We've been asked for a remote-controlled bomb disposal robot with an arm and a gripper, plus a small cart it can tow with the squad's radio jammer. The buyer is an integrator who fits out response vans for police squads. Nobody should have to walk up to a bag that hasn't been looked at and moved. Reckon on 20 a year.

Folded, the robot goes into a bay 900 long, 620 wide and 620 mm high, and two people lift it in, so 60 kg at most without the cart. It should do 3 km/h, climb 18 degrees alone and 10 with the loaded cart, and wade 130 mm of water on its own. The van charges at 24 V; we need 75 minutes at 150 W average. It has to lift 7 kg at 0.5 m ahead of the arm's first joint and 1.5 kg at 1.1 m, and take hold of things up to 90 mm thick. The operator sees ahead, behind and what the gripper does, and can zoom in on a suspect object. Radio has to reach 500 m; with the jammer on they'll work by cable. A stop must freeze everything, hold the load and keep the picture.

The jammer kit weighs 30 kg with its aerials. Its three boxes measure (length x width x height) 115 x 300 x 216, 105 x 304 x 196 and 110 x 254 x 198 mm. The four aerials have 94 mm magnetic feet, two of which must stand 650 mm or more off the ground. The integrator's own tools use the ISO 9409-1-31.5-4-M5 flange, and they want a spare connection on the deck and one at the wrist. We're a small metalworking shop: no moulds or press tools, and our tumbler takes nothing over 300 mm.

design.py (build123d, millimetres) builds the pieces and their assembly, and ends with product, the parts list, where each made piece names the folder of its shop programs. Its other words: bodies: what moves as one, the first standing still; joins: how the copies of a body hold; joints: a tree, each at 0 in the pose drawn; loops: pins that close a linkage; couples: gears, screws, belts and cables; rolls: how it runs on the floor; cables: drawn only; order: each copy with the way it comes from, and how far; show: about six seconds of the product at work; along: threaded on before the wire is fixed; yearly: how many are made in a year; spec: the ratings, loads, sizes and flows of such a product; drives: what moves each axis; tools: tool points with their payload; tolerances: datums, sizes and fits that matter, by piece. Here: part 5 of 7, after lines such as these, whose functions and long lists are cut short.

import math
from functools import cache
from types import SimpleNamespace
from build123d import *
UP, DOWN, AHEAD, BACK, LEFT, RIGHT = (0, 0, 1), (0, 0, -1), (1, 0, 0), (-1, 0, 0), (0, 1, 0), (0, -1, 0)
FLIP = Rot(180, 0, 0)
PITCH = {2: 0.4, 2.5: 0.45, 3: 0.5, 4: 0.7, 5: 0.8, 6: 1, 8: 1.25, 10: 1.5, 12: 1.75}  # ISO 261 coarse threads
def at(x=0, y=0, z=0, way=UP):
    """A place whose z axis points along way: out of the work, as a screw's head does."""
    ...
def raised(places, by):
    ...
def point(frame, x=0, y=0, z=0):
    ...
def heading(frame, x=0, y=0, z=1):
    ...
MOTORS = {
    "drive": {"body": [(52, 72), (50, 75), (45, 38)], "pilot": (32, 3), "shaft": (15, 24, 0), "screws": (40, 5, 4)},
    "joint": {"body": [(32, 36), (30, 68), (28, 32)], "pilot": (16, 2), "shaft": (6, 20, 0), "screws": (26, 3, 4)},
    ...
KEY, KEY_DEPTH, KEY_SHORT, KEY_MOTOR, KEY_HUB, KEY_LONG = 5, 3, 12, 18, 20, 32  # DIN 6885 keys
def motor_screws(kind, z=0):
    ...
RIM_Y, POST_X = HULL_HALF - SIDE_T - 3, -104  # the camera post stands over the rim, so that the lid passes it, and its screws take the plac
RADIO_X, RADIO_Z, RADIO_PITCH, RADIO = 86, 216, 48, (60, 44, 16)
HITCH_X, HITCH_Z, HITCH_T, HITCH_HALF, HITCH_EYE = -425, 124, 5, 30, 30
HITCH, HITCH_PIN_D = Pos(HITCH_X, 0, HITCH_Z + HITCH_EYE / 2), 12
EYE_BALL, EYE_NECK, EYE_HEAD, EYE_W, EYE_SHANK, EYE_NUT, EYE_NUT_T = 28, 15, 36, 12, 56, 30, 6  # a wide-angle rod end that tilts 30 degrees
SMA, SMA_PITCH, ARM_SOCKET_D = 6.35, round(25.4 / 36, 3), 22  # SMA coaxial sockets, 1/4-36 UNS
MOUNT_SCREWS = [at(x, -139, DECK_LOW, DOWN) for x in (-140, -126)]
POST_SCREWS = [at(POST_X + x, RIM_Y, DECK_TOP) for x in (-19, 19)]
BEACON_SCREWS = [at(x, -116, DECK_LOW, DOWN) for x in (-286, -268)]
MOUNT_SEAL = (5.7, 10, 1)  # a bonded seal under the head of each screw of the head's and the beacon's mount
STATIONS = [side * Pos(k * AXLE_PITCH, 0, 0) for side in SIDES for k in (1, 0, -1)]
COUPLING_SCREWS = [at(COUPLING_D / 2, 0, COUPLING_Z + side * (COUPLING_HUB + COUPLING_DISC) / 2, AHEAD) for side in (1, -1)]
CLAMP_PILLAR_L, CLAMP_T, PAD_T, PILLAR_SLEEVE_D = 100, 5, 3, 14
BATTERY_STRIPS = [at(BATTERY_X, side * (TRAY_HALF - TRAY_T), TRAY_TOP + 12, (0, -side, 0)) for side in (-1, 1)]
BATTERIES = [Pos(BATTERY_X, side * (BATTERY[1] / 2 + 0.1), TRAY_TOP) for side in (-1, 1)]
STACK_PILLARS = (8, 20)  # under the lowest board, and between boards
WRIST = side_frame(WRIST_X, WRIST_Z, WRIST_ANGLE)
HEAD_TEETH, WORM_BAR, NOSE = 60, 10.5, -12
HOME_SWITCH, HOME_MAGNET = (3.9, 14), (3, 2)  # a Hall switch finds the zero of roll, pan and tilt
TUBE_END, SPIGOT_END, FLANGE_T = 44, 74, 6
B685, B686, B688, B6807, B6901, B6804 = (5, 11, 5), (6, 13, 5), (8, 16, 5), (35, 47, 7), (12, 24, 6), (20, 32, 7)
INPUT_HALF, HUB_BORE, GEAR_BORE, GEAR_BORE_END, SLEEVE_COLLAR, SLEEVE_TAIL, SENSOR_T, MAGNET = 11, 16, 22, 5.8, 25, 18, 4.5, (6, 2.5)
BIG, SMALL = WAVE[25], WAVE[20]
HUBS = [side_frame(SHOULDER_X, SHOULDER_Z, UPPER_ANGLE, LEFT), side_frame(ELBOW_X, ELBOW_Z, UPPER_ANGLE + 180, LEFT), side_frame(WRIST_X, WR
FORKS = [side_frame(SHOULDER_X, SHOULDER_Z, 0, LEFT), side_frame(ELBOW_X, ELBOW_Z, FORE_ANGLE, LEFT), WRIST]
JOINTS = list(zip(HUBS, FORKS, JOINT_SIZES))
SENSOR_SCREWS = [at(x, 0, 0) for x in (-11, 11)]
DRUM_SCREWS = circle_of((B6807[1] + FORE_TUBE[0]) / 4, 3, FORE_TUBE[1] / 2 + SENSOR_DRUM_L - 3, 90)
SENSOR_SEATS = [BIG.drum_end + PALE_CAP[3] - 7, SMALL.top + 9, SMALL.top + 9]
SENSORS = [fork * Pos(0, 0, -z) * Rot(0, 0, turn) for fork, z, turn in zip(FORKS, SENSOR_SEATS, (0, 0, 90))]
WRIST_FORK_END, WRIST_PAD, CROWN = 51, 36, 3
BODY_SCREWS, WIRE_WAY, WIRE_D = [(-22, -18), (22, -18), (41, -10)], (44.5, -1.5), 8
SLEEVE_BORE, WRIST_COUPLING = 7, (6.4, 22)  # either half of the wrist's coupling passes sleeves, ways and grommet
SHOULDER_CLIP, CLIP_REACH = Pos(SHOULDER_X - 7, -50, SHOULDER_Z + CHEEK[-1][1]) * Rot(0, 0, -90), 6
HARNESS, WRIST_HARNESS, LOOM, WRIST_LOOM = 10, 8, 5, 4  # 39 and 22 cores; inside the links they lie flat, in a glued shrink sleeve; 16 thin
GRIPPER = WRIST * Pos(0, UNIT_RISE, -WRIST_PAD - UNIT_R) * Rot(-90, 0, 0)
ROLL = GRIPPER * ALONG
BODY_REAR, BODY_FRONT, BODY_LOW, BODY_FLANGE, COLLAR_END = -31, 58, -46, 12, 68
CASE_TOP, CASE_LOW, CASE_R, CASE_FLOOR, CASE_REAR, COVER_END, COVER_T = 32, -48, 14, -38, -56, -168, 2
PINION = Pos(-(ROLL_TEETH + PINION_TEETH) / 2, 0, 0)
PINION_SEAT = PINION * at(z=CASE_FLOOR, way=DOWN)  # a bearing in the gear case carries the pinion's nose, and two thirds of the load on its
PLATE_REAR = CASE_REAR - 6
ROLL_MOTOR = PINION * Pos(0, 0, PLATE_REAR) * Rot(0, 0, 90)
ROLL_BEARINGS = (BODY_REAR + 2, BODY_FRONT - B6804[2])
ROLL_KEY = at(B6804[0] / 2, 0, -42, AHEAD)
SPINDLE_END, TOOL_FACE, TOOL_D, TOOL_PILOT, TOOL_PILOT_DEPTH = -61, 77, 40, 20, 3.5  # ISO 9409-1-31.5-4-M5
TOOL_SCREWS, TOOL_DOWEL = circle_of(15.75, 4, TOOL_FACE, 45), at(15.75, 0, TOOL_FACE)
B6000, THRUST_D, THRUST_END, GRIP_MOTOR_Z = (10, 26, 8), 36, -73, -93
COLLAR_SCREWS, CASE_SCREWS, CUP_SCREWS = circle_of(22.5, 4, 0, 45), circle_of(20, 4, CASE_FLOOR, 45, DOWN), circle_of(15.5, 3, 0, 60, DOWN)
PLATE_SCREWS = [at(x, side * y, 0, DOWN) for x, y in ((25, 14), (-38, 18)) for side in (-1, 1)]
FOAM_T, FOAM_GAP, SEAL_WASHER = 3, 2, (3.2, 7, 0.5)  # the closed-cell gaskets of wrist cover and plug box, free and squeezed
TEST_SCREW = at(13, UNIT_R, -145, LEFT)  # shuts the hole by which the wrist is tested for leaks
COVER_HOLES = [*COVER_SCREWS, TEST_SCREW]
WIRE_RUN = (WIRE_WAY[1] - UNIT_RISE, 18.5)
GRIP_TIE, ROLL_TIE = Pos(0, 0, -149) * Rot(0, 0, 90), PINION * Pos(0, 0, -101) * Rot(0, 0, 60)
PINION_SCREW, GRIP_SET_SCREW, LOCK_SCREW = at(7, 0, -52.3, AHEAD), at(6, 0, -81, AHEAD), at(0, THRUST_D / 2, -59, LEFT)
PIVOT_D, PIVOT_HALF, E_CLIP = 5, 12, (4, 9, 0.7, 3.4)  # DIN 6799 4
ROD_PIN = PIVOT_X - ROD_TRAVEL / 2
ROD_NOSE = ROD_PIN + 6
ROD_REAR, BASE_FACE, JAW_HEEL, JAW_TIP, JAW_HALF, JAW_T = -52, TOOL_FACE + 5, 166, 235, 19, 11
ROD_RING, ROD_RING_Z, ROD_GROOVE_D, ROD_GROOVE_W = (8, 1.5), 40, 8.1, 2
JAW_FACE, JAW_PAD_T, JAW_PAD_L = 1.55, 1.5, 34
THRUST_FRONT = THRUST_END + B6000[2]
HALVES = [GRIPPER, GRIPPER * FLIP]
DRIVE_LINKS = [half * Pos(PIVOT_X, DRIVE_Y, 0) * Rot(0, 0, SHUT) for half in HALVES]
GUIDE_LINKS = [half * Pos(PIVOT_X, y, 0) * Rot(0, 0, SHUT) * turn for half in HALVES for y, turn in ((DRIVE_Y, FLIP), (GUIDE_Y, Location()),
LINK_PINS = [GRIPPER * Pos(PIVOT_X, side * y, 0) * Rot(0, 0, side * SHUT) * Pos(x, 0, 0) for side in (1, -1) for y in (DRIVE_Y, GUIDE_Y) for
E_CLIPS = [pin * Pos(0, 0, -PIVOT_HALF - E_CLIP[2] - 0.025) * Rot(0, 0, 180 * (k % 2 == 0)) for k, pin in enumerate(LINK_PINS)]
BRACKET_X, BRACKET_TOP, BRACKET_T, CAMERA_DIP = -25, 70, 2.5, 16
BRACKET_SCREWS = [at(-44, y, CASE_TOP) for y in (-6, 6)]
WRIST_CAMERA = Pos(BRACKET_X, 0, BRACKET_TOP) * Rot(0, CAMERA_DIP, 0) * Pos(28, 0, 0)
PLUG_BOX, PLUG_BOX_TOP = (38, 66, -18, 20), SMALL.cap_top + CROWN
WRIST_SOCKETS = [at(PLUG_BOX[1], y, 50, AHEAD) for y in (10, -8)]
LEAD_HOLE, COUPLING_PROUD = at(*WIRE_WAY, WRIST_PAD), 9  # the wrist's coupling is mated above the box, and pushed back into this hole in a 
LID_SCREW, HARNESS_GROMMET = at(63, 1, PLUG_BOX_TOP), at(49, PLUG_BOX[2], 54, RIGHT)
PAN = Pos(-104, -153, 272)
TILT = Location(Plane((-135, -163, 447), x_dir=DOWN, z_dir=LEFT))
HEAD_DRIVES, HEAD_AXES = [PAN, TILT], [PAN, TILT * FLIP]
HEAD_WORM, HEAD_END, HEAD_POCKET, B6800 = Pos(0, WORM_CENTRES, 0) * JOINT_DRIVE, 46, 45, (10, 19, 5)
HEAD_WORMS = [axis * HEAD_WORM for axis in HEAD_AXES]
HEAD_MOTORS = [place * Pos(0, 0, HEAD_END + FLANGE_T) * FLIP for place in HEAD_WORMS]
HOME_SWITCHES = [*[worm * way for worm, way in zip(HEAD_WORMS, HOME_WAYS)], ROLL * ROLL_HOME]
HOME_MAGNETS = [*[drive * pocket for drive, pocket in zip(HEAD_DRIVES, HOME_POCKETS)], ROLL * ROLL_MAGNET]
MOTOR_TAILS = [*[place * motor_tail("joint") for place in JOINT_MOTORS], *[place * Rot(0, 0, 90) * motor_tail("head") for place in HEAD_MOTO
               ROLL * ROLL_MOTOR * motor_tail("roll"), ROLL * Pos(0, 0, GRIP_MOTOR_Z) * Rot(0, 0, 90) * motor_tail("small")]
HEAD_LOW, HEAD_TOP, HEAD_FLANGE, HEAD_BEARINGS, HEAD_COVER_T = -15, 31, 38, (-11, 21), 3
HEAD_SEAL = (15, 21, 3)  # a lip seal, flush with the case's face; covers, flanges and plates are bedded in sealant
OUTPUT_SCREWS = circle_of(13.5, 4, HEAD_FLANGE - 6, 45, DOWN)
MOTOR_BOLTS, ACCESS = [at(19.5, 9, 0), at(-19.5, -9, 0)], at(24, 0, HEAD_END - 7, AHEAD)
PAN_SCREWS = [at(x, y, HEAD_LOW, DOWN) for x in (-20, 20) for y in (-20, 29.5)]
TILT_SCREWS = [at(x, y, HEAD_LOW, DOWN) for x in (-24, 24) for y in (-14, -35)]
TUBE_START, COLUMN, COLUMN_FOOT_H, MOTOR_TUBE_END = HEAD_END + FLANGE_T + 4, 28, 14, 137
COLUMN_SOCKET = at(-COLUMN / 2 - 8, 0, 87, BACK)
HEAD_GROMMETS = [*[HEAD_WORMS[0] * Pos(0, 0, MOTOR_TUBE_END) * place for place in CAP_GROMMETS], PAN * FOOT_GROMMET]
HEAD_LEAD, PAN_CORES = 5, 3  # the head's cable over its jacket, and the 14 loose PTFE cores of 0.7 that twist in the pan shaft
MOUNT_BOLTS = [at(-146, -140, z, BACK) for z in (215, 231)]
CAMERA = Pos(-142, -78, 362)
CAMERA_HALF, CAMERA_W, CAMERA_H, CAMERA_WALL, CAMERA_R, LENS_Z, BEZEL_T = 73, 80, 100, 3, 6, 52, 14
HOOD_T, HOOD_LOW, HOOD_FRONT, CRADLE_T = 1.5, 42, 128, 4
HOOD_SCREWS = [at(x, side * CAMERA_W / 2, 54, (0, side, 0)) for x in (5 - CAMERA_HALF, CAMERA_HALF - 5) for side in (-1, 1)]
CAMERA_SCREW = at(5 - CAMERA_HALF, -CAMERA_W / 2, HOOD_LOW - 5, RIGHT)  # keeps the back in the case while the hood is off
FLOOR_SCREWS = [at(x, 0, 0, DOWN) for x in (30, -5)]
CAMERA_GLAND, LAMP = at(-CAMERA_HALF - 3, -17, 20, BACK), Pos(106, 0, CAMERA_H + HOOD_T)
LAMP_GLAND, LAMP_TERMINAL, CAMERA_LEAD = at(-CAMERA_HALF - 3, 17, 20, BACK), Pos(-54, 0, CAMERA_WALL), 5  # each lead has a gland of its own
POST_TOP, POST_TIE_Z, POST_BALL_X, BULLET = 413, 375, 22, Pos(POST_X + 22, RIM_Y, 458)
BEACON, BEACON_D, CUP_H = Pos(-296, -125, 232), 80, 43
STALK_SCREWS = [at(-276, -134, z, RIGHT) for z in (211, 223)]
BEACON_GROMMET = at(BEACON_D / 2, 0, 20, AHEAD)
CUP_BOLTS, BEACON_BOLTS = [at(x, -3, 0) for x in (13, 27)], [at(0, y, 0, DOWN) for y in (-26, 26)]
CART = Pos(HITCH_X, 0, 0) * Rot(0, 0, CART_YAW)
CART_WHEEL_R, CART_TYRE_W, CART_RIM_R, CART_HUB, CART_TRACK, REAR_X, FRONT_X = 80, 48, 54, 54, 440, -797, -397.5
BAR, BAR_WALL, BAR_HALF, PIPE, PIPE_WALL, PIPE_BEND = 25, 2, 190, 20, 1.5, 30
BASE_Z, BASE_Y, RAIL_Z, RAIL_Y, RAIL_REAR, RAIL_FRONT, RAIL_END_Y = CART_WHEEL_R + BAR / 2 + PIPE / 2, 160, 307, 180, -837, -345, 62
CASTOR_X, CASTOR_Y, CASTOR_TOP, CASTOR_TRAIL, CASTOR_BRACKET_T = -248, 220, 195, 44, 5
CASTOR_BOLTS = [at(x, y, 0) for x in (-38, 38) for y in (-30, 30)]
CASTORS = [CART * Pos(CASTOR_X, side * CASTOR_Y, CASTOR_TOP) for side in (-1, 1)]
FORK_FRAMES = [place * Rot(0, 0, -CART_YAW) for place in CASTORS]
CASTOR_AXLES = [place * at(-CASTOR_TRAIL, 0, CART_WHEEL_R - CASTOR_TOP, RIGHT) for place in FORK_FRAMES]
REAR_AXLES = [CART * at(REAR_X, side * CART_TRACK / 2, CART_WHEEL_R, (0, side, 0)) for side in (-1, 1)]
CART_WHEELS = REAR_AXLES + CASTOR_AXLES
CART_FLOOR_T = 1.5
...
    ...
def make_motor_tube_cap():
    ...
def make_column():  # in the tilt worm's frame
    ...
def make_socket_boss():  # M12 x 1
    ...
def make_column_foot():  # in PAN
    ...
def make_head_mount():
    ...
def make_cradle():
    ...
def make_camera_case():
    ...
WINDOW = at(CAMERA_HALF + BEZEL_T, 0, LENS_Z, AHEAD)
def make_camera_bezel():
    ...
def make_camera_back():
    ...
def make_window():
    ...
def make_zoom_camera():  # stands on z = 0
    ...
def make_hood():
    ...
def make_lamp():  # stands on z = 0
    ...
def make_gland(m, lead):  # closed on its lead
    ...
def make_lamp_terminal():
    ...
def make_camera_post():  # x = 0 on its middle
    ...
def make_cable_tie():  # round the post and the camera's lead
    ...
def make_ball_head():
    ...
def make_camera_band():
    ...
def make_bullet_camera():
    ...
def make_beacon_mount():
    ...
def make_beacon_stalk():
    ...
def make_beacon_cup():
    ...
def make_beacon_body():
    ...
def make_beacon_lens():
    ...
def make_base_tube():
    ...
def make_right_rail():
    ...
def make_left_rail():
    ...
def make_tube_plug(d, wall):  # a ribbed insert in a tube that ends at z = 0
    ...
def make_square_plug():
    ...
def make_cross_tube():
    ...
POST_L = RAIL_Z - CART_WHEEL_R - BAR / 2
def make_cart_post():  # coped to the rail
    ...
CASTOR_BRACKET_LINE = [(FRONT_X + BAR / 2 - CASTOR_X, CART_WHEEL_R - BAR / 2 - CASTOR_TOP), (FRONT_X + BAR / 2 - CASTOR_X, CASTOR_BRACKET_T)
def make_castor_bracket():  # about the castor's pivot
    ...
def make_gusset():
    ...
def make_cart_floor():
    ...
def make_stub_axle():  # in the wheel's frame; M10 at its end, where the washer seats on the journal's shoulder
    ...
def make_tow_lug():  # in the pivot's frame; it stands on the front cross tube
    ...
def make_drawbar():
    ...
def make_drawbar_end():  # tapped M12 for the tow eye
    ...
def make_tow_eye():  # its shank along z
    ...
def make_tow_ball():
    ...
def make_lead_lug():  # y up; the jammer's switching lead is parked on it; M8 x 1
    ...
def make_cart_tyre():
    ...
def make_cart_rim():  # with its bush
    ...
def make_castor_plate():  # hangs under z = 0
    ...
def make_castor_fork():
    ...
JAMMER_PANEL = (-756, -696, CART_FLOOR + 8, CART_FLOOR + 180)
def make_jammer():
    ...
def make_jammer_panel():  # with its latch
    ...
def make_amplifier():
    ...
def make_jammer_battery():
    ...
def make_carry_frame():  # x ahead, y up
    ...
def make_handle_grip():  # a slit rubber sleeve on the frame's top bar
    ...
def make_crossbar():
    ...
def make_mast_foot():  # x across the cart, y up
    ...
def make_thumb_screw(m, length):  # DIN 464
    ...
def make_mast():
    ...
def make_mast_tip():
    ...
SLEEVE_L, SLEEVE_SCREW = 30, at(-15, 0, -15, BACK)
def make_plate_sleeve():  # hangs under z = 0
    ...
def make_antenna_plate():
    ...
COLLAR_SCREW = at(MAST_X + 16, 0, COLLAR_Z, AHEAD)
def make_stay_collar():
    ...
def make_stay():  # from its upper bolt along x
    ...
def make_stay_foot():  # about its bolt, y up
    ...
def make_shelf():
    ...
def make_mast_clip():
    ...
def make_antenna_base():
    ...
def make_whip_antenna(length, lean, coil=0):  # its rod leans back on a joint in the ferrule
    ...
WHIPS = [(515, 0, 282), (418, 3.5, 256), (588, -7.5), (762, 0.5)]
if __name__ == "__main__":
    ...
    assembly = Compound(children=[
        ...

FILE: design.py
        *[hub * Pos(0, 0, s.drum_end + 0.8) * make_button_screw(3, 8) for hub, _, s in JOINTS],  # Generator screw
        HUBS[0] * Pos(0, 0, BIG.ring_top - 2) * make_shoulder_clamp_ring(),  # Shoulder clamp ring-1
        *[hub * Pos(0, 0, SMALL.ring_top - 2) * make_clamp_ring() for hub in HUBS[1:]],  # Clamp ring
        *[HUBS[0] * place * make_cap_screw(BIG.out_screw, BIG.out_length) for place in raised(BIG.out_screws, BIG.ring_top)],  # Shoulder flexspline screw
        *[hub * place * make_cap_screw(SMALL.out_screw, SMALL.out_length) for hub in HUBS[1:] for place in raised(SMALL.out_screws, SMALL.ring_top)],  # Flexspline screw
        *[HUBS[0] * place * make_cap_screw(BIG.out_screw, BIG.short_length) for place in raised(BIG.short_screws, BIG.ring_top)],  # Shoulder short screw
        *[hub * place * make_cap_screw(SMALL.out_screw, SMALL.short_length) for hub in HUBS[1:] for place in raised(SMALL.short_screws, SMALL.ring_top)],  # Short screw
        *[HUBS[0] * place * make_pin(BIG.dowel, 20) for place in raised(BIG.dowels, BIG.half - BIG.dowel_depth)],  # Shoulder dowel
        *[hub * place * make_pin(SMALL.dowel, 20) for hub in HUBS[1:] for place in raised(SMALL.dowels, SMALL.half - SMALL.dowel_depth)],  # Joint dowel
        *[FORKS[0] * place * make_cap_screw(4, 20) for place in raised(BIG.spline_screws, BIG.spline_top)],  # Shoulder spline screw
        *[fork * place * make_cap_screw(3, 14) for fork in FORKS[1:] for place in raised(SMALL.spline_screws, SMALL.spline_top)],  # Spline screw
        FORKS[0] * make_shoulder_gear_cap(),  # Shoulder gear cap-1
        *[fork * make_gear_cap() for fork in FORKS[1:]],  # Gear cap
        *[FORKS[0] * place * make_sunk_screw(4, 25) for place in raised(BIG.cap_screws, BIG.cap_top)],  # Shoulder gear cap screw
        *[fork * place * make_sunk_screw(3, 20) for fork in FORKS[1:] for place in raised(SMALL.cap_screws, SMALL.cap_top)],  # Gear cap screw
        *[fork * Pos(0, 0, s.cap_top + CROWN) * make_button_screw(4, 5) for _, fork, s in JOINTS[:2]],  # Grease plug
        *[hub * FLIP * Pos(0, 0, z - SENSOR_T - 1 - MAGNET[1]) * make_pin(*MAGNET) for hub, z in zip(HUBS, SENSOR_SEATS)],  # Sensor magnet
        *[place * make_angle_sensor() for place in SENSORS],  # Angle sensor
        *[place * screw * make_cap_screw(2.5, 6) for place in SENSORS for screw in raised(SENSOR_SCREWS, SENSOR_T - 2.7)],  # Sensor screw
        FORKS[1] * FLIP * make_sensor_drum(),  # Sensor drum-1
        *[FORKS[1] * FLIP * place * make_cap_screw(2.5, 20) for place in DRUM_SCREWS],  # Drum screw
        ROLL * make_wrist_body(),  # Wrist body-1
        *[WRIST * at(x, y, -WRIST_PAD - BODY_FLANGE, DOWN) * make_cap_screw(5, 20) for x, y in BODY_SCREWS],  # Body screw
        *[ROLL * Pos(0, 0, z) * make_inner_ring(*B6804) for z in ROLL_BEARINGS],  # Roll bearing inner
        *[ROLL * Pos(0, 0, z) * make_outer_ring(*B6804) for z in ROLL_BEARINGS],  # Roll bearing outer
        ROLL * make_bearing_sleeve(),  # Bearing sleeve-1
        ROLL * make_wrist_collar(),  # Wrist collar-1
        ROLL * Pos(0, 0, COLLAR_END - 7) * make_ring(25, 35, 7),  # Roll seal-1
        *[ROLL * place * make_cap_screw(2.5, 12) for place in raised(COLLAR_SCREWS, COLLAR_END - 3)],  # Collar screw
        ROLL * make_gear_case(),  # Gear case-1
        *[ROLL * place * make_sunk_screw(3, 16) for place in CASE_SCREWS],  # Case screw
        ROLL * make_roll_motor_plate(),  # Roll motor plate-1
        ROLL * Pos(*WIRE_RUN, PLATE_REAR) * make_ring(SLEEVE_BORE, WIRE_D, BODY_REAR - PLATE_REAR),  # Loom sleeve-1
        *[ROLL * place * make_cap_screw(3, 12) for place in raised(PLATE_SCREWS, -PLATE_REAR)],  # Plate screw
        ROLL * ROLL_MOTOR * make_motor("roll"),  # Roll motor-1
        ROLL * PINION * Pos(0, 0, PLATE_REAR) * make_motor_shaft("roll"),  # Roll motor shaft-1
        *[ROLL * ROLL_MOTOR * place * make_sunk_screw(3, 10) for place in motor_screws("roll", 6)],  # Roll motor screw
        ROLL * PINION * make_roll_pinion(),  # Roll pinion-1
        ROLL * PINION * PINION_SCREW * Pos(0, 0, -0.5) * make_set_screw(3, 4),  # Set screw-1
        ROLL * make_wrist_cover(),  # Wrist cover-1
        ROLL * Pos(0, 0, COVER_END - 3) * make_wrist_cover_end(),  # Wrist cover end-1
        ROLL * Pos(0, 0, CASE_REAR - (FOAM_GAP + FOAM_T) / 2) * make_wrist_gasket(),  # Wrist gasket-1
        *[ROLL * place * make_ring(*SEAL_WASHER) for place in COVER_HOLES],  # Cover washer
        *[ROLL * place * make_button_screw(3, 8) for place in raised(COVER_HOLES, SEAL_WASHER[2])],  # Cover screw
        ROLL * TEST_SCREW * Pos(0, 0, -COVER_T) * FLIP * make_nut(3),  # Pillar nut-13
        ROLL * make_roll_spindle(),  # Roll spindle-1
        ROLL * ROLL_KEY * Pos(0, 0, -KEY_DEPTH) * make_key(KEY, KEY_SHORT),  # Roll key-1
        ROLL * make_roll_gear(),  # Roll gear-1
        ROLL * make_thrust_housing(),  # Thrust housing-1
        ROLL * LOCK_SCREW * Pos(0, 0, -2) * make_set_screw(4, 6),  # Lock screw-1
        ROLL * Pos(0, 0, THRUST_END) * make_inner_ring(*B6000),  # Thrust bearing inner-1
        ROLL * Pos(0, 0, THRUST_END) * make_outer_ring(*B6000),  # Thrust bearing outer-1
        ROLL * make_grip_screw(),  # Grip screw-1
        ROLL * Pos(0, 0, THRUST_FRONT + 0.05) * make_snap_ring(B6000[0]),  # Thrust ring-1
        ROLL * GRIP_SET_SCREW * Pos(0, 0, -0.5) * make_set_screw(3, 4),  # Set screw-2
        ROLL * make_grip_motor_cup(),  # Grip motor cup-1
        *[ROLL * place * make_cap_screw(2.5, 25) for place in raised(CUP_SCREWS, -GRIP_MOTOR_Z)],  # Cup screw
        ROLL * Pos(0, 0, GRIP_MOTOR_Z) * Rot(0, 0, 90) * make_motor("small"),  # Grip motor-1
        ROLL * Pos(0, 0, GRIP_MOTOR_Z) * make_motor_shaft("small"),  # Grip motor shaft-1
        *[ROLL * Rot(0, 0, 90) * place * make_cap_screw(2, 8) for place in motor_screws("small", GRIP_MOTOR_Z + 4)],  # Grip motor screw
        ROLL * make_push_rod(),  # Push rod-1
        ROLL * Pos(0, 0, ROD_RING_Z) * make_o_ring(*ROD_RING),  # Rod O-ring-1
        GRIPPER * Pos(ROD_PIN, 0, -12) * make_pin(4, 24),  # Rod pin-1
        ROLL * Pos(0, 0, ROD_NOSE) * make_set_screw(3, 4),  # Set screw-3
        GRIPPER * make_gripper_base(),  # Gripper base-1
        ROLL * TOOL_DOWEL * Pos(0, 0, -7) * make_pin(5, 12),  # Tool dowel-1
        *[ROLL * place * make_button_screw(5, 12) for place in raised(TOOL_SCREWS, BASE_FACE - TOOL_FACE)],  # Tool screw
        *[place * make_drive_link() for place in DRIVE_LINKS],  # Drive link
        *[place * make_guide_link() for place in GUIDE_LINKS],  # Guide link
        *[place * make_jaw() for place in HALVES],  # Jaw
        *[place * at(JAW_TIP, JAW_FACE, 0, RIGHT) * make_jaw_pad() for place in HALVES],  # Jaw pad
        *[place * make_pivot_pin() for place in LINK_PINS],  # Pivot pin
        *[place * make_open_ring(*E_CLIP) for place in E_CLIPS],  # Pivot clip
        GRIPPER * make_camera_bracket(),  # Camera bracket-1
        *[GRIPPER * place * make_button_screw(3, 8) for place in raised(BRACKET_SCREWS, BRACKET_T)],  # Cover screw
        GRIPPER * WRIST_CAMERA * make_wrist_camera(),  # Wrist camera-1
        GRIPPER * WRIST_CAMERA * Pos(0, 0, -BRACKET_T) * FLIP * make_wing_screw(5, 10),  # Camera wing screw-1
        WRIST * make_plug_box(),  # Plug box-1
        WRIST * LEAD_HOLE * Pos(0, 0, -8) * make_ring(WRIST_COUPLING[0] - 0.2, WIRE_D, 10),  # Lead sleeve-1
        WRIST * LEAD_HOLE * Pos(0, 0, COUPLING_PROUD - WRIST_COUPLING[1]) * make_pin(*WRIST_COUPLING),  # Wrist coupling-1
        WRIST * HARNESS_GROMMET * make_grommet(8.2, 12, 2),  # Harness grommet-1
        *[WRIST * place * make_button_screw(3, 8) for place in raised(PLUG_BOX_SCREWS, WRIST_PAD + 2)],  # Cover screw
        WRIST * Pos(0, 0, PLUG_BOX_TOP - (FOAM_GAP + FOAM_T) / 2) * make_plug_box_gasket(),  # Plug box gasket-1
        WRIST * Pos(0, 0, PLUG_BOX_TOP) * make_plug_box_lid(),  # Plug box lid-1
        WRIST * LID_SCREW * Pos(0, 0, 2) * make_button_screw(3, 6),  # Plug box lid screw-1
        WRIST_CLIP * make_cable_clip(GUIDE_BORE, 6),  # Harness clip-1
        WRIST_CLIP * make_ring(*SWIVEL_BUSH),  # Swivel bush-1
        WRIST_CLIP * Pos(0, 0, SWIVEL_BUSH[2]) * make_ring(4.3, 9, 0.8),  # Clamp washer-5
        SHOULDER_CLIP * make_cable_clip(HARNESS, 4),  # Shoulder clip-1
        SHOULDER_CLIP * Pos(0, 0, 1.2) * make_button_screw(4, 6),  # Shoulder clip screw-1
        WRIST_CLIP * Pos(0, 0, SWIVEL_BUSH[2] + 0.8) * make_button_screw(4, 10),  # Wrist clip screw-1
        *[WRIST * place * make_socket(12) for place in WRIST_SOCKETS],  # Small socket
        WRIST * WRIST_SOCKETS[0] * make_socket_cap(12),  # Socket cap-2
        WRIST * WRIST_SOCKETS[1] * make_plug(12),  # Small plug-3
        Location() * make_head_mount(),  # Head mount-1
        *[place * make_ring(*MOUNT_SEAL) for place in MOUNT_SCREWS + BEACON_SCREWS],  # Mount seal
        *[place * make_cap_screw(5, 16) for place in raised(MOUNT_SCREWS + BEACON_SCREWS, MOUNT_SEAL[2])],  # Mount screw
        PAN * make_pan_foot(),  # Pan foot-1

        *[place * make_button_screw(5, 35) for place in MOUNT_BOLTS],  # Mount bolt
        PAN * make_pan_case(),  # Pan case-1
        TILT * make_tilt_case(),  # Tilt case-1
        TILT * make_tilt_cover(),  # Tilt cover-1
        *[drive * place * make_button_screw(3, 8) for drive, places in zip(HEAD_DRIVES, (PAN_SCREWS, TILT_SCREWS)) for place in raised(places, HEAD_COVER_T)],  # Cover screw
        *[place * make_head_worm() for place in HEAD_WORMS],  # Head worm
        *[place * Pos(0, 0, NOSE - B685[2]) * make_inner_ring(*B685) for place in HEAD_WORMS],  # Worm nose bearing inner
        *[place * Pos(0, 0, NOSE - B685[2]) * make_outer_ring(*B685) for place in HEAD_WORMS],  # Worm nose bearing outer
        *[place * Pos(0, 0, HEAD_END - 3) * make_inner_ring(*B688) for place in HEAD_WORMS],  # Worm rear bearing inner
        *[place * Pos(0, 0, HEAD_END - 3) * make_outer_ring(*B688) for place in HEAD_WORMS],  # Worm rear bearing outer
        *[place * Pos(0, 0, HEAD_END + 2.05) * make_snap_ring(B688[0]) for place in HEAD_WORMS],  # Worm ring
        *[place * at(4.5, 0, HEAD_END - 7, AHEAD) * make_set_screw(3, 3) for place in HEAD_WORMS],  # Worm set screw
        *[place * make_pin(*HOME_SWITCH) for place in HOME_SWITCHES],  # Home sensor
        *[place * make_pin(*HOME_MAGNET) for place in raised(HOME_MAGNETS, -HOME_MAGNET[1])],  # Home magnet
        *[place * make_motor_plug() for place in MOTOR_TAILS[:5]],  # Motor plug
        *[place * make_angled_plug() for place in MOTOR_TAILS[5:]],  # Angled plug
        ROLL * GRIP_TIE * make_motor_tie(MOTORS["small"]["body"][1][0]),  # Grip motor tie-1
        ROLL * ROLL_TIE * make_motor_tie(MOTORS["roll"]["body"][0][0]),  # Roll motor tie-1
        *[place * ACCESS * make_panel_unit(4, 5, 6, 1.5) for place in HEAD_WORMS],  # Access plug
        *[place * make_head_wheel() for place in HEAD_DRIVES],  # Head wheel
        *[place * make_head_shaft() for place in HEAD_DRIVES],  # Head shaft
        *[place * Pos(0, 0, HEAD_TOP - HEAD_SEAL[2]) * make_ring(*HEAD_SEAL) for place in HEAD_DRIVES],  # Head seal
        *[place * Pos(0, 0, HEAD_BEARINGS[1]) * make_inner_ring(*B6901) for place in HEAD_DRIVES],  # Head bearing inner
        *[place * Pos(0, 0, HEAD_BEARINGS[1]) * make_outer_ring(*B6901) for place in HEAD_DRIVES],  # Head bearing outer
        *[place * Pos(0, 0, HEAD_BEARINGS[0]) * make_inner_ring(*B6800) for place in HEAD_DRIVES],  # Cover bearing inner
        *[place * Pos(0, 0, HEAD_BEARINGS[0]) * make_outer_ring(*B6800) for place in HEAD_DRIVES],  # Cover bearing outer
        ROLL * PINION_SEAT * FLIP * make_inner_ring(*B6800),  # Cover bearing inner-3
        ROLL * PINION_SEAT * FLIP * make_outer_ring(*B6800),  # Cover bearing outer-3
        *[place * Pos(0, 0, HEAD_BEARINGS[0] - 5) * make_ring(10, 12.8, 5) for place in HEAD_DRIVES],  # Head shaft nut
        *[PAN * place * make_sunk_screw(4, 12) for place in OUTPUT_SCREWS],  # Pan screw
        *[TILT * place * make_sunk_screw(4, 10) for place in OUTPUT_SCREWS],  # Tilt screw
        *[place * make_head_motor_flange() for place in HEAD_WORMS],  # Head motor flange
        *[place * Rot(0, 0, 90) * make_motor("head") for place in HEAD_MOTORS],  # Head motor
        *[place * make_motor_shaft("head") for place in HEAD_MOTORS],  # Head motor shaft
        *[place * Rot(0, 0, 90) * screw * FLIP * make_cap_screw(2, 6) for place in HEAD_WORMS for screw in motor_screws("small", HEAD_END + 4)],  # Head motor screw
        *[place * Pos(0, 0, HEAD_END + FLANGE_T) * make_tube_plate() for place in HEAD_WORMS],  # Tube plate
        *[place * bolt * make_cap_screw(4, 16) for place in HEAD_WORMS for bolt in raised(MOTOR_BOLTS, TUBE_START)],  # Tube screw
        HEAD_WORMS[0] * Pos(0, 0, TUBE_START) * make_motor_tube(),  # Motor tube-1
        HEAD_WORMS[0] * Pos(0, 0, MOTOR_TUBE_END) * make_motor_tube_cap(),  # Motor tube cap-1
        *[place * make_grommet(HEAD_LEAD, 8, 3) for place in HEAD_GROMMETS],  # Head grommet
        HEAD_WORMS[1] * make_column(),  # Column-1
        HEAD_WORMS[1] * COLUMN_SOCKET * make_socket_boss(),  # Socket boss-1
        HEAD_WORMS[1] * COLUMN_SOCKET * make_socket(12),  # Small socket-6
        HEAD_WORMS[1] * COLUMN_SOCKET * make_plug(12),  # Small plug-4
        PAN * make_column_foot(),  # Column foot-1
        CAMERA * make_cradle(),  # Cradle-1
        CAMERA * make_camera_case(),  # Camera case-1
        CAMERA * make_camera_bezel(),  # Camera bezel-1
        CAMERA * WINDOW * make_window(),  # Window-1
        CAMERA * make_camera_back(),  # Camera back-1
        CAMERA * CAMERA_GLAND * make_gland(12, CAMERA_LEAD),  # Camera gland-1
        CAMERA * CAMERA_GLAND * Pos(0, 0, -3) * FLIP * make_panel_nut(12),  # Panel nut-3
        CAMERA * LAMP_GLAND * make_gland(12, CAMERA_LEAD),  # Camera gland-2
        CAMERA * LAMP_GLAND * Pos(0, 0, -3) * FLIP * make_panel_nut(12),  # Panel nut-4
        CAMERA * LAMP_TERMINAL * make_lamp_terminal(),  # Lamp terminal-1
        CAMERA * Pos(0, 0, CAMERA_WALL) * make_zoom_camera(),  # Zoom camera-1
        *[CAMERA * place * make_wing_screw(5, 16) for place in raised(FLOOR_SCREWS[:1], CRADLE_T)],  # Cradle wing screw
        *[CAMERA * place * make_button_screw(5, 16) for place in raised(FLOOR_SCREWS[1:], CRADLE_T)],  # Cradle screw
        CAMERA * make_hood(),  # Hood-1
        *[CAMERA * place * make_button_screw(3, 10) for place in raised(HOOD_SCREWS, HOOD_T)],  # Hood screw
        CAMERA * CAMERA_SCREW * make_ring(*SEAL_WASHER),  # Cover washer-4
        CAMERA * CAMERA_SCREW * Pos(0, 0, SEAL_WASHER[2]) * make_button_screw(3, 10),  # Hood screw-5
        CAMERA * LAMP * make_lamp(),  # Lamp-1
        CAMERA * LAMP * Pos(0, 0, -HOOD_T) * FLIP * make_button_screw(4, 8),  # Lamp screw-1
        Pos(POST_X, RIM_Y, 0) * make_camera_post(),  # Camera post-1
        *[place * make_cap_screw(5, 20) for place in raised(POST_SCREWS, 8)],  # Post screw
        Pos(POST_X, RIM_Y, POST_TIE_Z) * make_cable_tie(),  # Cable tie-1
        Pos(POST_X + POST_BALL_X, RIM_Y, POST_TOP) * make_ball_head(),  # Ball head-1
        BULLET * make_camera_band(),  # Camera band-1
        BULLET * make_bullet_camera(),  # Driving camera-1
        Location() * make_beacon_mount(),  # Beacon mount-1
        Location() * make_beacon_stalk(),  # Beacon stalk-1
        *[place * make_button_screw(4, 20) for place in STALK_SCREWS],  # Stalk screw
        BEACON * make_beacon_cup(),  # Beacon cup-1
        *[BEACON * place * make_cap_screw(4, 10) for place in raised(CUP_BOLTS, 4)],  # Beacon cup screw
        BEACON * BEACON_GROMMET * make_grommet(3.8, 6, 2.5),  # Beacon grommet-1
        BEACON * make_beacon_body(),  # Beacon-1
        BEACON * make_beacon_lens(),  # Beacon lens-1
        *[BEACON * place * make_button_screw(4, 12) for place in BEACON_BOLTS],  # Beacon screw
        Pos(HITCH_X, 0, HITCH_Z + HITCH_EYE) * make_ring(8.4, 24, 2),  # Hitch washer-1
        Pos(HITCH_X, 0, HITCH_Z + HITCH_EYE + 2) * make_wing_nut(8),  # Wing nut-3
        HITCH * make_tow_ball(),  # Tow eye ball-1
        TOW_EYE * make_tow_eye(),  # Tow eye-1
        TOW_EYE * Pos(0, 0, EYE_NUT) * make_nut(12, EYE_NUT_T),  # Tow eye nut-1
        TOW_EYE * Pos(0, 0, EYE_NUT + EYE_NUT_T) * make_drawbar_end(),  # Drawbar end-1
        LEAD_LUG * make_lead_lug(),  # Lead lug-1
        PARKING_SOCKET * make_socket(8),  # Signal socket-2
        PARKING_SOCKET * make_plug(8),  # Signal plug-2
        DRAWBAR * make_drawbar(),  # Drawbar-1
        *[CART * TOW_PIVOT * Pos(0, 0, z) * make_tow_lug() for z in (BAR / 2 + 0.2, -BAR / 2 - 4.2)],  # Tow lug
        CART * TOW_PIVOT * Pos(0, 0, BAR / 2 + 4.2) * make_bolt(8, 45),  # Tow bolt-1
        CART * TOW_PIVOT * FLIP * Pos(0, 0, BAR / 2 + 4.2) * make_lock_nut(8),  # Tow nut-2
        CART * make_base_tube(),  # Base tube-1
        *[CART * Pos(x, 0, z) * Rot(0, 0, 90) * make_cross_tube() for x, z in ((REAR_X, CART_WHEEL_R), (FRONT_X, CART_WHEEL_R), (RAIL_FRONT, CASTOR_TOP - BAR / 2))],  # Cross tube
        *[CART * Pos(x, y, RAIL_Z - POST_L) * make_cart_post() for y in (-RAIL_Y, RAIL_Y) for x in (REAR_X, FRONT_X)],  # Cart post
        CART * make_right_rail(),  # Right rail-1
        CART * make_left_rail(),  # Left rail-1
        *[place * make_castor_bracket() for place in CASTORS],  # Castor bracket
        *[place * Pos(CASTOR_BRACKET_LINE[1][0] + CASTOR_BRACKET_T, side * 43, 0) * make_gusset() for place, side in zip(CASTORS, (-1, 1))],  # Gusset
        CART * make_cart_floor(),  # Cart floor-1
        *[place * make_stub_axle() for place in REAR_AXLES],  # Stub axle
        *[place * Pos(0, 0, CART_HUB / 2 + 0.3) * make_ring(10.5, 20, 2) for place in REAR_AXLES],  # Stub washer
        *[place * Pos(0, 0, CART_HUB / 2 + 2.3) * make_lock_nut(10) for place in REAR_AXLES],  # Stub nut
        *[place * make_cart_tyre() for place in CART_WHEELS],  # Cart tyre
        *[place * make_cart_rim() for place in CART_WHEELS],  # Cart rim
        *[place * make_castor_plate() for place in CASTORS],  # Castor plate
        *[place * make_castor_fork() for place in FORK_FRAMES],  # Castor fork
        *[place * Pos(0, 0, -CART_HUB / 2 - 0.3) * make_ring(12.1, 15, CART_HUB + 0.6) for place in CASTOR_AXLES],  # Castor sleeve
        *[place * Pos(0, 0, CART_HUB / 2 + 3.3) * make_bolt(12, 75) for place in CASTOR_AXLES],  # Castor axle
        *[place * FLIP * Pos(0, 0, CART_HUB / 2 + 3.3) * make_nut(12) for place in CASTOR_AXLES],  # Castor axle nut
        *[place * bolt * make_bolt(8, 20) for place in CASTORS for bolt in raised(CASTOR_BOLTS, CASTOR_BRACKET_T)],  # Castor bolt
        *[place * bolt * FLIP * make_nut(8) for place in CASTORS for bolt in raised(CASTOR_BOLTS, -4)],  # Castor nut
        CART * make_jammer(),  # Jammer-1
        *[CART * Pos(x, side * (JAMMER[2] - 2), 0) * Rot(0, 0, 90 + 90 * side) * make_jammer_panel() for side, x in ((-1, 0), (1, sum(JAMMER_PANEL[:2])))],  # Jammer panel
        CART * make_amplifier(),  # Jammer amplifier-1
        CART * make_jammer_battery(),  # Jammer battery-1
        *[CART * place * make_wing_screw(6, 12) for place in raised(LOAD_SCREWS, CART_FLOOR_T)],  # Load screw
        *[CART * at(0, y, 0, RIGHT) * make_carry_frame() for y in (-AMPLIFIER[2], AMPLIFIER[2] + CARRY_T)],  # Carry frame
        *[CART * at(0, y, CARRY_TOP, RIGHT) * make_handle_grip() for y in (-AMPLIFIER[2], AMPLIFIER[2] + CARRY_T)],  # Handle grip
        *[CART * place * make_button_screw(5, 12) for place in CARRY_SCREWS],  # Carry screw
        CART * make_crossbar(),  # Crossbar-1
        CART * Location(Plane((MAST_X - MAST_D / 2 - 4, 0, CROSSBAR_Z), x_dir=LEFT, z_dir=AHEAD)) * make_mast_foot(),  # Mast foot-1
        *[CART * place * make_thumb_screw(6, 16) for place in THUMB_SCREWS],  # Mast screw
        CART * Pos(MAST_X, 0, MAST_FOOT) * make_mast(),  # Mast-1
        CART * Pos(MAST_X, 0, MAST_TOP) * make_mast_tip(),  # Mast tip-1
        CART * Pos(MAST_X, 0, 453) * make_mast_clip(),  # Mast clip-1
        CART * Pos(MAST_X, 0, MAST_PLATE_Z) * make_plate_sleeve(),  # Plate sleeve-1
        CART * Pos(MAST_X, 0, MAST_PLATE_Z) * make_antenna_plate(),  # Antenna plate-1
        CART * Pos(MAST_X, 0, MAST_PLATE_Z) * SLEEVE_SCREW * Pos(0, 0, 1) * make_set_screw(5, 5),  # Sleeve screw-1
        CART * make_stay_collar(),  # Stay collar-1
        CART * COLLAR_SCREW * make_set_screw(5, 5),  # Sleeve screw-2
        *[place * make_stay() for place in STAYS],  # Stay
        *[place * make_tube_plug(STAY_D, 1.5) for place in STAY_ENDS],  # Stay plug
        *[place * make_tube_plug(PIPE, PIPE_WALL) for place in PIPE_ENDS],  # Tube plug
        *[place * make_square_plug() for place in BAR_ENDS],  # Square plug
        *[CART * place * make_thumb_screw(5, 22) for place in raised(STAY_BOLTS, STAY_D)],  # Stay screw
        *[CART * plane * at(-STAY_REACH[1], 0, STAY_LOW, RIGHT) * make_stay_foot() for plane in STAY_PLANES],  # Stay foot
        CART * make_shelf(),  # Shelf-1
        *[CART * place * make_button_screw(6, 12) for place in SHELF_SCREWS],  # Shelf screw
        *[CART * place * make_antenna_base() for place in ANTENNAS],  # Antenna base
        CART * ANTENNAS[0] * Pos(0, 0, ANTENNA_BASE_H) * make_whip_antenna(*WHIPS[0]),  # Long coil whip-1
        CART * ANTENNAS[1] * Pos(0, 0, ANTENNA_BASE_H) * make_whip_antenna(*WHIPS[1]),  # Short coil whip-1
        CART * ANTENNAS[2] * Pos(0, 0, ANTENNA_BASE_H) * make_whip_antenna(*WHIPS[2]),  # Short whip-1
        CART * ANTENNAS[3] * Pos(0, 0, ANTENNA_BASE_H) * make_whip_antenna(*WHIPS[3]),  # Long whip-1
    ])


# ---- The product: what each piece is, how it is held, how it moves, and the order in which it goes together ----
ORANGE, GREY, PALE, BLACK = "#e8661a paint", "#aab3b8 paint", "#d5d9da paint", "black paint"
SHEET, ALLOY, HARD_ALLOY, STEEL, MILD, BRONZE, STAINLESS = "aluminium 5052-H32", "aluminium 6061-T6", "aluminium 7075-T6", "steel C45", "mild steel S235", "phosphor bronze", "stainless steel 304"
pieces, bodies, joins, joints, couples, loops, drives, order, cables = {}, {"hull": []}, [], [], [], [], [], [], []


def made(material, finish, *names, **more):
    pieces.update({name: {"folder": name.lower().replace(" ", "_"), "material": material, "finish": finish, **more} for name in names})


def standard(size, *names, dry=False, **more):
    """Screws go in with thread lock, which also seals those that pass through the hull; dry ones go into plastics or are undone in service."""
    lock = " thread lock" if size.split()[0] in ("ISO4762", "ISO7380", "ISO10642", "ISO4017", "ISO4026") and not dry else ""
    pieces.update({name: {"bought": size + lock, **more} for name in names})


def unit(name, sold_as, material, finish, grams, **more):
    pieces[name] = {"bought": sold_as, "material": material, "finish": finish, "grams": grams, **more}


def bearing(name, size, grams=None):
    more = {"material": "bearing steel", "finish": "ground steel", "grams": grams / 2} if grams else {}
    standard(size, name + " inner", name + " outer", **more)


def threads(places, m, depth, male=False, pitch=None):
    return [{"male": male, "d": m, "pitch": pitch or PITCH[m], "from": point(p), "to": point(p, z=-depth)} for p in places]


def motor(name, kind, sold_as, grams):
    m, (d, length, _) = MOTORS[kind]["screws"][1], MOTORS[kind]["shaft"]
    unit(name, sold_as, "steel", "black paint", grams, threads=threads(motor_screws(kind), m, 2.5 * m))
    unit(name + " shaft", sold_as, "steel C45", "steel", round(0.006 * d * d * (length + 10), 1))


def nth(name, k=0, each=1):
    """The copies of a piece that belong to the k-th of several like units."""
    return [f"{name}-{k * each + i + 1}" for i in range(each)]


def every(name, n):
    return nth(name, 0, n)


def copies(name, first, last):
    return every(name, last)[first - 1:]


def one(k, *names):
    return [f"{name}-{k + 1}" for name in names]


def rings(name, k=0):
    return one(k, name + " inner", name + " outer")


def join(how, first, *others):
    joins.extend([first, other, how] for other in others)


def fit(name, k, on, within):
    """Presses the k-th copy of a bearing on its shaft and into its seat."""
    joins.extend([[f"{name} inner-{k + 1}", on, "press"], [f"{name} outer-{k + 1}", within, "press"]])  # shafts are k5 and seats K7, both drawn at the nominal size


def hinge(name, on, moves, frame, span=None, **more):
    joints.append({"name": name, "type": "hinge", "on": on, "moves": moves, "at": point(frame), "axis": heading(frame), **({"range": span} if span else {}), **more})


def put(names, way=None, travel=30, **more):
    """A step of the assembly; way is a direction, or a place from whose z axis the copies come."""
    step = {"put": [names] if isinstance(names, str) else names, **more}
    return step if way is None else {**step, "from": heading(way) if isinstance(way, Location) else list(way), "travel": travel}


def each(names, places, travel=30):
    return [put(name, place, travel) for name, place in zip(names, places)]


def built(name, group, way=None, travel=30, **more):
    return [{"group": name, "steps": group}, put("@" + name, way, travel, **more)]


def via(body, frame, *spots):
    return [(body, (frame * Pos(*spot)).position) for spot in spots]


def cable(d, *runs, finish="black rubber"):
    """A cable through the stations of its runs; at each it heads midway between its neighbours."""
    stations = [station for run in runs for station in run]
    chords = [(b - a).normalized() for (_, a), (_, b) in zip(stations, stations[1:])]
    ways = [(a + b).normalized() for a, b in zip(chords[:1] + chords, chords + chords[-1:])]
    cables.append({"d": d, "finish": finish, "through": [[body, [round(v, 1) for v in spot], [round(v, 3) for v in way]] for (body, spot), way in zip(stations, ways)]})

# Hull and wheels
made(SHEET, GREY, "Hull side", "Belly", "Hull rim", "Motor plate", "Deck", "Deck beam", "Lid frame", "Lid top", "Lid side")
made(ALLOY, GREY, "Tray foot", "Motor strut", "Axle housing")
made(ALLOY, "dark grey paint", "Microphone cover")
made("rubber EPDM", "black rubber", "Deck gasket", "Lid gasket")
made(MILD, GREY, "Hitch bracket")
made(STAINLESS, "stainless steel", "Hitch pin")
made(STEEL, "blackened steel", "Axle")
made(ALLOY, "black anodised aluminium", "Wheel hub")
made(ALLOY, BLACK, "Rim half", "Inner rim half")
made("acetal (POM)", "white plastic", "Chain shoe")
made(MILD, "zinc steel", "Shoe arm", "Shoe pin")
standard("ISO10642 M5x12", "Deck screw")
standard("ISO4017 M8x50", "Arm stud")
standard("ISO7380 M4x10", "Lid screw")
standard("ISO7380 M3x8", "Panel screw")
standard("ISO4017 M6x20", "Hitch bolt")
standard("ISO4017 M6x16", "Wheel bolt")
standard("ISO7040 M6", "Hull nut")
standard("ISO4762 M5x12", "Housing screw")
standard("ISO10642 M5x16", "Drive motor screw")
standard("ISO7380 M5x14", "Rim screw", dry=True)
standard("ISO7040 M5", "Rim nut")
standard("ISO4762 M6x16", "Hub screw")
standard("ISO4762 M6x14", "Shoe screw")
standard("ISO7089 M6", "Shoe washer")
standard("ISO4026 M5x6", "Sprocket screw", "Coupling screw")
standard("ORING 47.5x1.5", "Housing O-ring")
bearing("Axle bearing", "BEARING 6004")
unit("Axle circlip", "internal circlip DIN 472 42 x 1.75", "spring steel", "blackened steel", 5, flexible=True)
unit("Axle seal", "rotary shaft seal 30 x 42 x 7, type AS, nbr", "rubber", "black rubber", 9)
unit("Wear ring", "inner ring IR 25 x 30 x 20.5, hardened to 60 HRC, plunge-ground, zinc-nickel plated", "bearing steel", "zinc steel", 34)
unit("Sprocket key", "parallel key DIN 6885 A 5 x 5 x 32", "steel C45", "steel", 6)
unit("Hub key", "parallel key DIN 6885 A 5 x 5 x 20", "steel C45", "steel", 4)
unit("Motor key", "parallel key DIN 6885 A 5 x 5 x 18", "steel C45", "steel", 3)
unit("Shoe ring", "snap ring for a 12 mm shaft, groove 11.6 x 1.1", "spring steel", "blackened steel", 0.4, flexible=True)
unit("Hub washer", "sealing washer 6.7 x 22, stainless with a bonded epdm face", "stainless steel", "stainless steel", 4)  # shuts the keyway
unit("Bonded seal", "bonded seal M6, 6.7 x 11 x 1, nitrile, 400 bar", "steel", "zinc steel", 0.4)
unit("Mount seal", "bonded seal M5, 5.7 x 10 x 1, nitrile, 400 bar", "steel", "zinc steel", 0.3)
unit("Tyre", "pneumatic tyre 214 x 88, chevron tread, 75 kg", "rubber", "#26292e rubber", 800)
unit("Inner tube", "inner tube 214 x 88 with bent valve", "butyl rubber", "black rubber", 120, flexible=True)
unit("Sprocket", "short-hub chain wheel 06B-1 z15 x 18, bore 15, keyway 5", "steel C45", "steel", 125, threads=threads([SPROCKET_SCREW], 5, 7.2))
unit("Chain", "roller chain 06B-1, simplex, 66 pitches", "steel", "grey steel", 260)
unit("Coupling", "Oldham coupling 36 x 42, steel hubs, bronze disc, bores 15 with keyways, 60 N m", "steel C45", "blackened steel", 270, threads=threads(COUPLING_SCREWS, 5, 8.2))
motor("Drive motor", "drive", "planetary gear motor 52 mm, 24 V 150 W, 35 to 1, 90 rpm, 13 N m, encoder, spring-applied brake 0.5 N m, suppressed", 1650)
unit("Command radio", "command radio modem 433 MHz, 5 V 2 W, 600 m, with two antenna sockets", "aluminium", "aluminium", 70, threads=threads([at(x) for x in (-RADIO_PITCH / 2, RADIO_PITCH / 2)], 3, 8))
unit("Video transmitter", "video transmitter 1.2 GHz, 12 V 4 W, with antenna socket", "aluminium", "aluminium", 70, threads=pieces["Command radio"]["threads"])
unit("Microphone", "sealed electret microphone 17 x 8, IP67", "aluminium", "black plastic", 4)
unit("Towing eye", "eye bolt M6, ring 22, stainless A2", "stainless steel", "stainless steel", 14, threads=threads([at()], 6, 12, True))
unit("Link switch", "sealed toggle switch M6, radio or tether, 24 V 2 A", "brass", "chrome", 9, threads=threads([at()], 6, 8, True))
unit("Antenna socket", "sealed SMA bulkhead socket, 50 ohm, with its coaxial lead and MCX plug", "brass", "nickel", 4, threads=threads([at()], SMA, 6, True, SMA_PITCH) + threads([at(z=8)], SMA, 6, True, SMA_PITCH))
for name, sold_as, material, finish, grams in (("Command antenna", "whip antenna 433 MHz", "rubber", "black rubber", 25), ("Telemetry antenna", "short whip antenna 433 MHz", "rubber", "black rubber", 5),
                                               ("Video antenna", "stub antenna 1.2 GHz", "ABS", "white plastic", 6)):
    unit(name, sold_as + ", SMA plug", material, finish, grams, threads=threads([at(z=8)], SMA, 5.5, False, SMA_PITCH))
for name, sold_as, finish, grams, m, length in (("Tail camera", "panel camera M19, 12 V 1 W, IP67", "black plastic", 30, 19, 12), ("Breather", "pressure vent M12, IP67", "grey plastic", 3, 12, 9),
                                                ("Stop button", "emergency stop button 16 mm, 30 mm head, twist release, 2 NC", "red plastic", 17, 16, 14), ("Key switch", "panel key switch 22 mm, 2 positions, maintained, 1 NO, 10 A", "chrome", 56, 22, 16)):
    unit(name, sold_as, "PA6", finish, grams, threads=threads([at()], m, length, True, 1))
    unit("Panel nut" if m == 12 else name + " nut", f"panel nut M{m} x 1", "PA6", "grey plastic", 2, threads=threads([at(z=4)], m, 4, False, 1))


def connector(socket, m, pins, amps, *mates):  # all sizes share one outline and threads of pitch 1
    unit(socket, f"sealed circular panel socket {m} mm with its O-ring, {pins} contacts, {amps} A, IP67", "zinc alloy", "nickel", m, threads=threads([at()], m, 8, True, 1) + threads([at(z=12)], m, 9, True, 1))
    for name, sold_as, finish in mates:
        unit(name, f"sealed circular {sold_as} {m} mm", "zinc alloy", finish, round(m * m / (7 if "plug" in sold_as else 40)), threads=threads([at(z=12)], m, 8, False, 1))


connector("Small socket", 12, 8, 2, ("Socket cap", "screw cap", "red plastic"), ("Small plug", "cable plug", "nickel"))
connector("Large socket", 16, 19, 3, ("Tether cap", "screw cap", "nickel"), ("Head plug", "cable plug", "nickel"))
connector("Arm socket", ARM_SOCKET_D, 50, 3, ("Arm plug", "cable plug", "nickel"))
connector("Charging socket", 12, 2, 10, ("Charging cap", "screw cap", "nickel"))
connector("Signal socket", 8, 6, 1.5, ("Signal plug", "cable plug", "nickel"))
# TIG welds
join("weld", "Belly-1", *every("Hull side", 2), *every("Motor plate", 2), *every("Tray foot", 4))
join("weld", "Hull rim-1", "Belly-1", *every("Hull side", 2))
join("weld", "Deck-1", "Deck beam-1")
join("weld", "Lid top-1", *every("Lid side", 2))
join("weld", "Lid frame-1", "Lid top-1", *every("Lid side", 2))
for k in range(2):
    join("glue", f"Microphone cover-{k + 1}", *one(k, "Hull side", "Microphone"))
    for name in one(k, "Hull side", "Motor plate"):
        join("weld", name, *nth("Motor strut", k, 2))
for k in range(4):
    join("weld", *one(k, "Shoe arm", "Shoe pin"))
WHEEL_NAMES = ["left front", "left middle", "left rear", "right rear", "right middle", "right front"]
AXLE_SPROCKETS = [["Sprocket-1"], ["Sprocket-2", "Sprocket-3"], ["Sprocket-4"], ["Sprocket-5"], ["Sprocket-6", "Sprocket-7"], ["Sprocket-8"]]
sprocket_screws = lambda k: [name.replace("-", " screw-") for name in AXLE_SPROCKETS[k]]
for k, name in enumerate(WHEEL_NAMES):
    bodies[name + " wheel"] = [*one(k, "Axle", "Sprocket key", "Hub key", "Wheel hub", "Wear ring", "Hub washer", "Hub screw", "Tyre", "Inner tube", "Rim half", "Inner rim half"), *nth("Axle bearing inner", k, 2),
                               *nth("Rim screw", k, 4), *nth("Rim nut", k, 4), *nth("Wheel bolt", k, 4), *AXLE_SPROCKETS[k], *sprocket_screws(k)]
    hinge(name, "hull", name + " wheel", at(*STATIONS[k].position, LEFT))
    for i in (2 * k, 2 * k + 1):
        fit("Axle bearing", i, f"Axle-{k + 1}", f"Axle housing-{k + 1}")
    join("press", *one(k, "Axle housing", "Axle seal"))
    join("press", *one(k, "Wheel hub", "Wear ring"))
    join("press", *one(k, "Tyre", "Rim half", "Inner rim half"))  # the tube's air seats the beads on the rim

for k in range(2):
    driven, middle, last = WHEEL_NAMES[3 * k:3 * k + 3]
    bodies[driven + " wheel"] += [*one(k, "Coupling", "Drive motor shaft", "Motor key"), *nth("Coupling screw", k, 2)]
    first, second, third, fourth = nth("Sprocket", k, 4)
    couples += [{"follows": middle, "drive": driven, "between": [second, first], "belt": f"Chain-{2 * k + 1}"}, {"follows": last, "drive": middle, "between": [fourth, third], "belt": f"Chain-{2 * k + 2}"}]
    drives.append({"joint": driven, "by": one(k, "Drive motor", "Drive motor shaft"), "rated": 13, "peak": 22, "speed": 540, "brake": True})  # it climbs 20 degrees alone, and tows the cart up 12

# Equipment tray
made(SHEET, "aluminium", "Tray", "Switch plate")
made("acetal (POM)", "black plastic", "Battery clamp")
made("foam", "black foam", "Battery pad", "Battery strip")
made("rubber EPDM", "black rubber", "Battery mat")
made("FR4", "green plastic", "Bridge board", "Joint board", "Controller board")
standard("ISO4762 M5x10", "Tray screw")
standard("ISO4762 M4x10", "Switchgear screw")
unit("Pillar sleeve", "foam rubber sleeve 8 x 3, 100 long", "foam", "black foam", 2)
standard("ISO4762 M4x12", "Clamp screw")
standard("ISO7089 M4", "Clamp washer")
standard("ISO4032 M4", "Tray nut")
standard("ISO4032 M3", "Pillar nut")
unit("Battery", "sealed lead-acid traction battery 12 V, 12 Ah over two hours, 151 x 98 x 95", "ABS", "dark grey plastic", 4100)
unit("Contactor", "DC contactor 24 V coil, 70 A", "PA6", "black plastic", 70)
unit("Main fuse", "fuse holder with a 40 A blade fuse", "PA6", "red plastic", 25)
unit("Logic fuse", "fuse holder with a 5 A blade fuse", "PA6", "red plastic", 25)
unit("Supply block", "two-pole distribution block, 60 A, covered studs", "PA6", "grey plastic", 35)
for name, m, length in (("Clamp pillar", 4, CLAMP_PILLAR_L), ("Short pillar", 3, STACK_PILLARS[0]), ("Board pillar", 3, STACK_PILLARS[1])):
    unit(name, f"hexagon spacer pillar M{m} x {length}, stud {2 * m}", "brass", "nickel", round(m * m * length / 45, 1), threads=threads([at()], m, 2 * m, True) + threads([at(z=length)], m, min(length - 1, 2.5 * m)))
join("glue", "Tray-1", *every("Battery mat", 2), *every("Battery strip", 2))
for k in range(2):
    join("glue", *one(k, "Battery", "Battery pad"))
switchgear = [put("Switch plate-1"), put(one(0, "Logic fuse", "Main fuse", "Contactor", "Supply block"), UP, 40), put(every("Switchgear screw", len(UNIT_SCREWS)), UP, 40), put(copies("Tray nut", 5, 12), DOWN)]
tray = [put("Tray-1"), *each(every("Battery strip", 2), BATTERY_STRIPS), put(every("Short pillar", 8) + every("Clamp pillar", 4) + every("Battery mat", 2), UP), put(every("Pillar nut", 8) + every("Tray nut", 4), DOWN), put(every("Pillar sleeve", 4), UP, 110),
        *[put(names, UP, 110) for k, boards in enumerate((nth("Bridge board", 0, 2), nth("Bridge board", 1, 2), every("Joint board", 2))) for names in (boards, nth("Board pillar", k, 8))],
        put("Controller board-1", UP, 60), *built("switchgear", switchgear, UP, 60), put(copies("Panel screw", 9, 16), UP, 60)]
equipment = [*built("tray", tray, UP, 140), put(every("Tray screw", 4), UP, 130), *each(every("Battery", 2), BATTERIES, 130),
             put(every("Battery pad", 2), UP, 40), put(every("Battery clamp", 2), UP, 40), put(every("Clamp washer", 4), UP, 40), put(every("Clamp screw", 4), UP, 40)]

# Arm
made(ALLOY, ORANGE, "Base plate", "Pedestal", "Stud ring", "Drive cheek", "Idle cheek", "Shoulder hub", "Elbow hub", "Wrist hub", "Upper arm", "Forearm", "Elbow fork", "Wrist fork",
     "Cable box", "Lead box", "Shoulder gear cap", "Gear cap", "Sensor drum")
made(SHEET, ORANGE, "Upper arm cover", "Forearm cover", "Forearm bulkhead")
made(ALLOY, PALE, "Shoulder cap")
made(ALLOY, "aluminium", "Motor flange", "Pinion sleeve")
made(HARD_ALLOY, "aluminium", "Shoulder drive trunnion", "Drive trunnion", "Shoulder idle trunnion", "Idle trunnion")
made("alloy steel 42CrMo4", "steel", "Pinion shaft", "Shoulder input shaft", "Input shaft")
made(STAINLESS, "stainless steel", "Shoulder clamp ring", "Clamp ring")
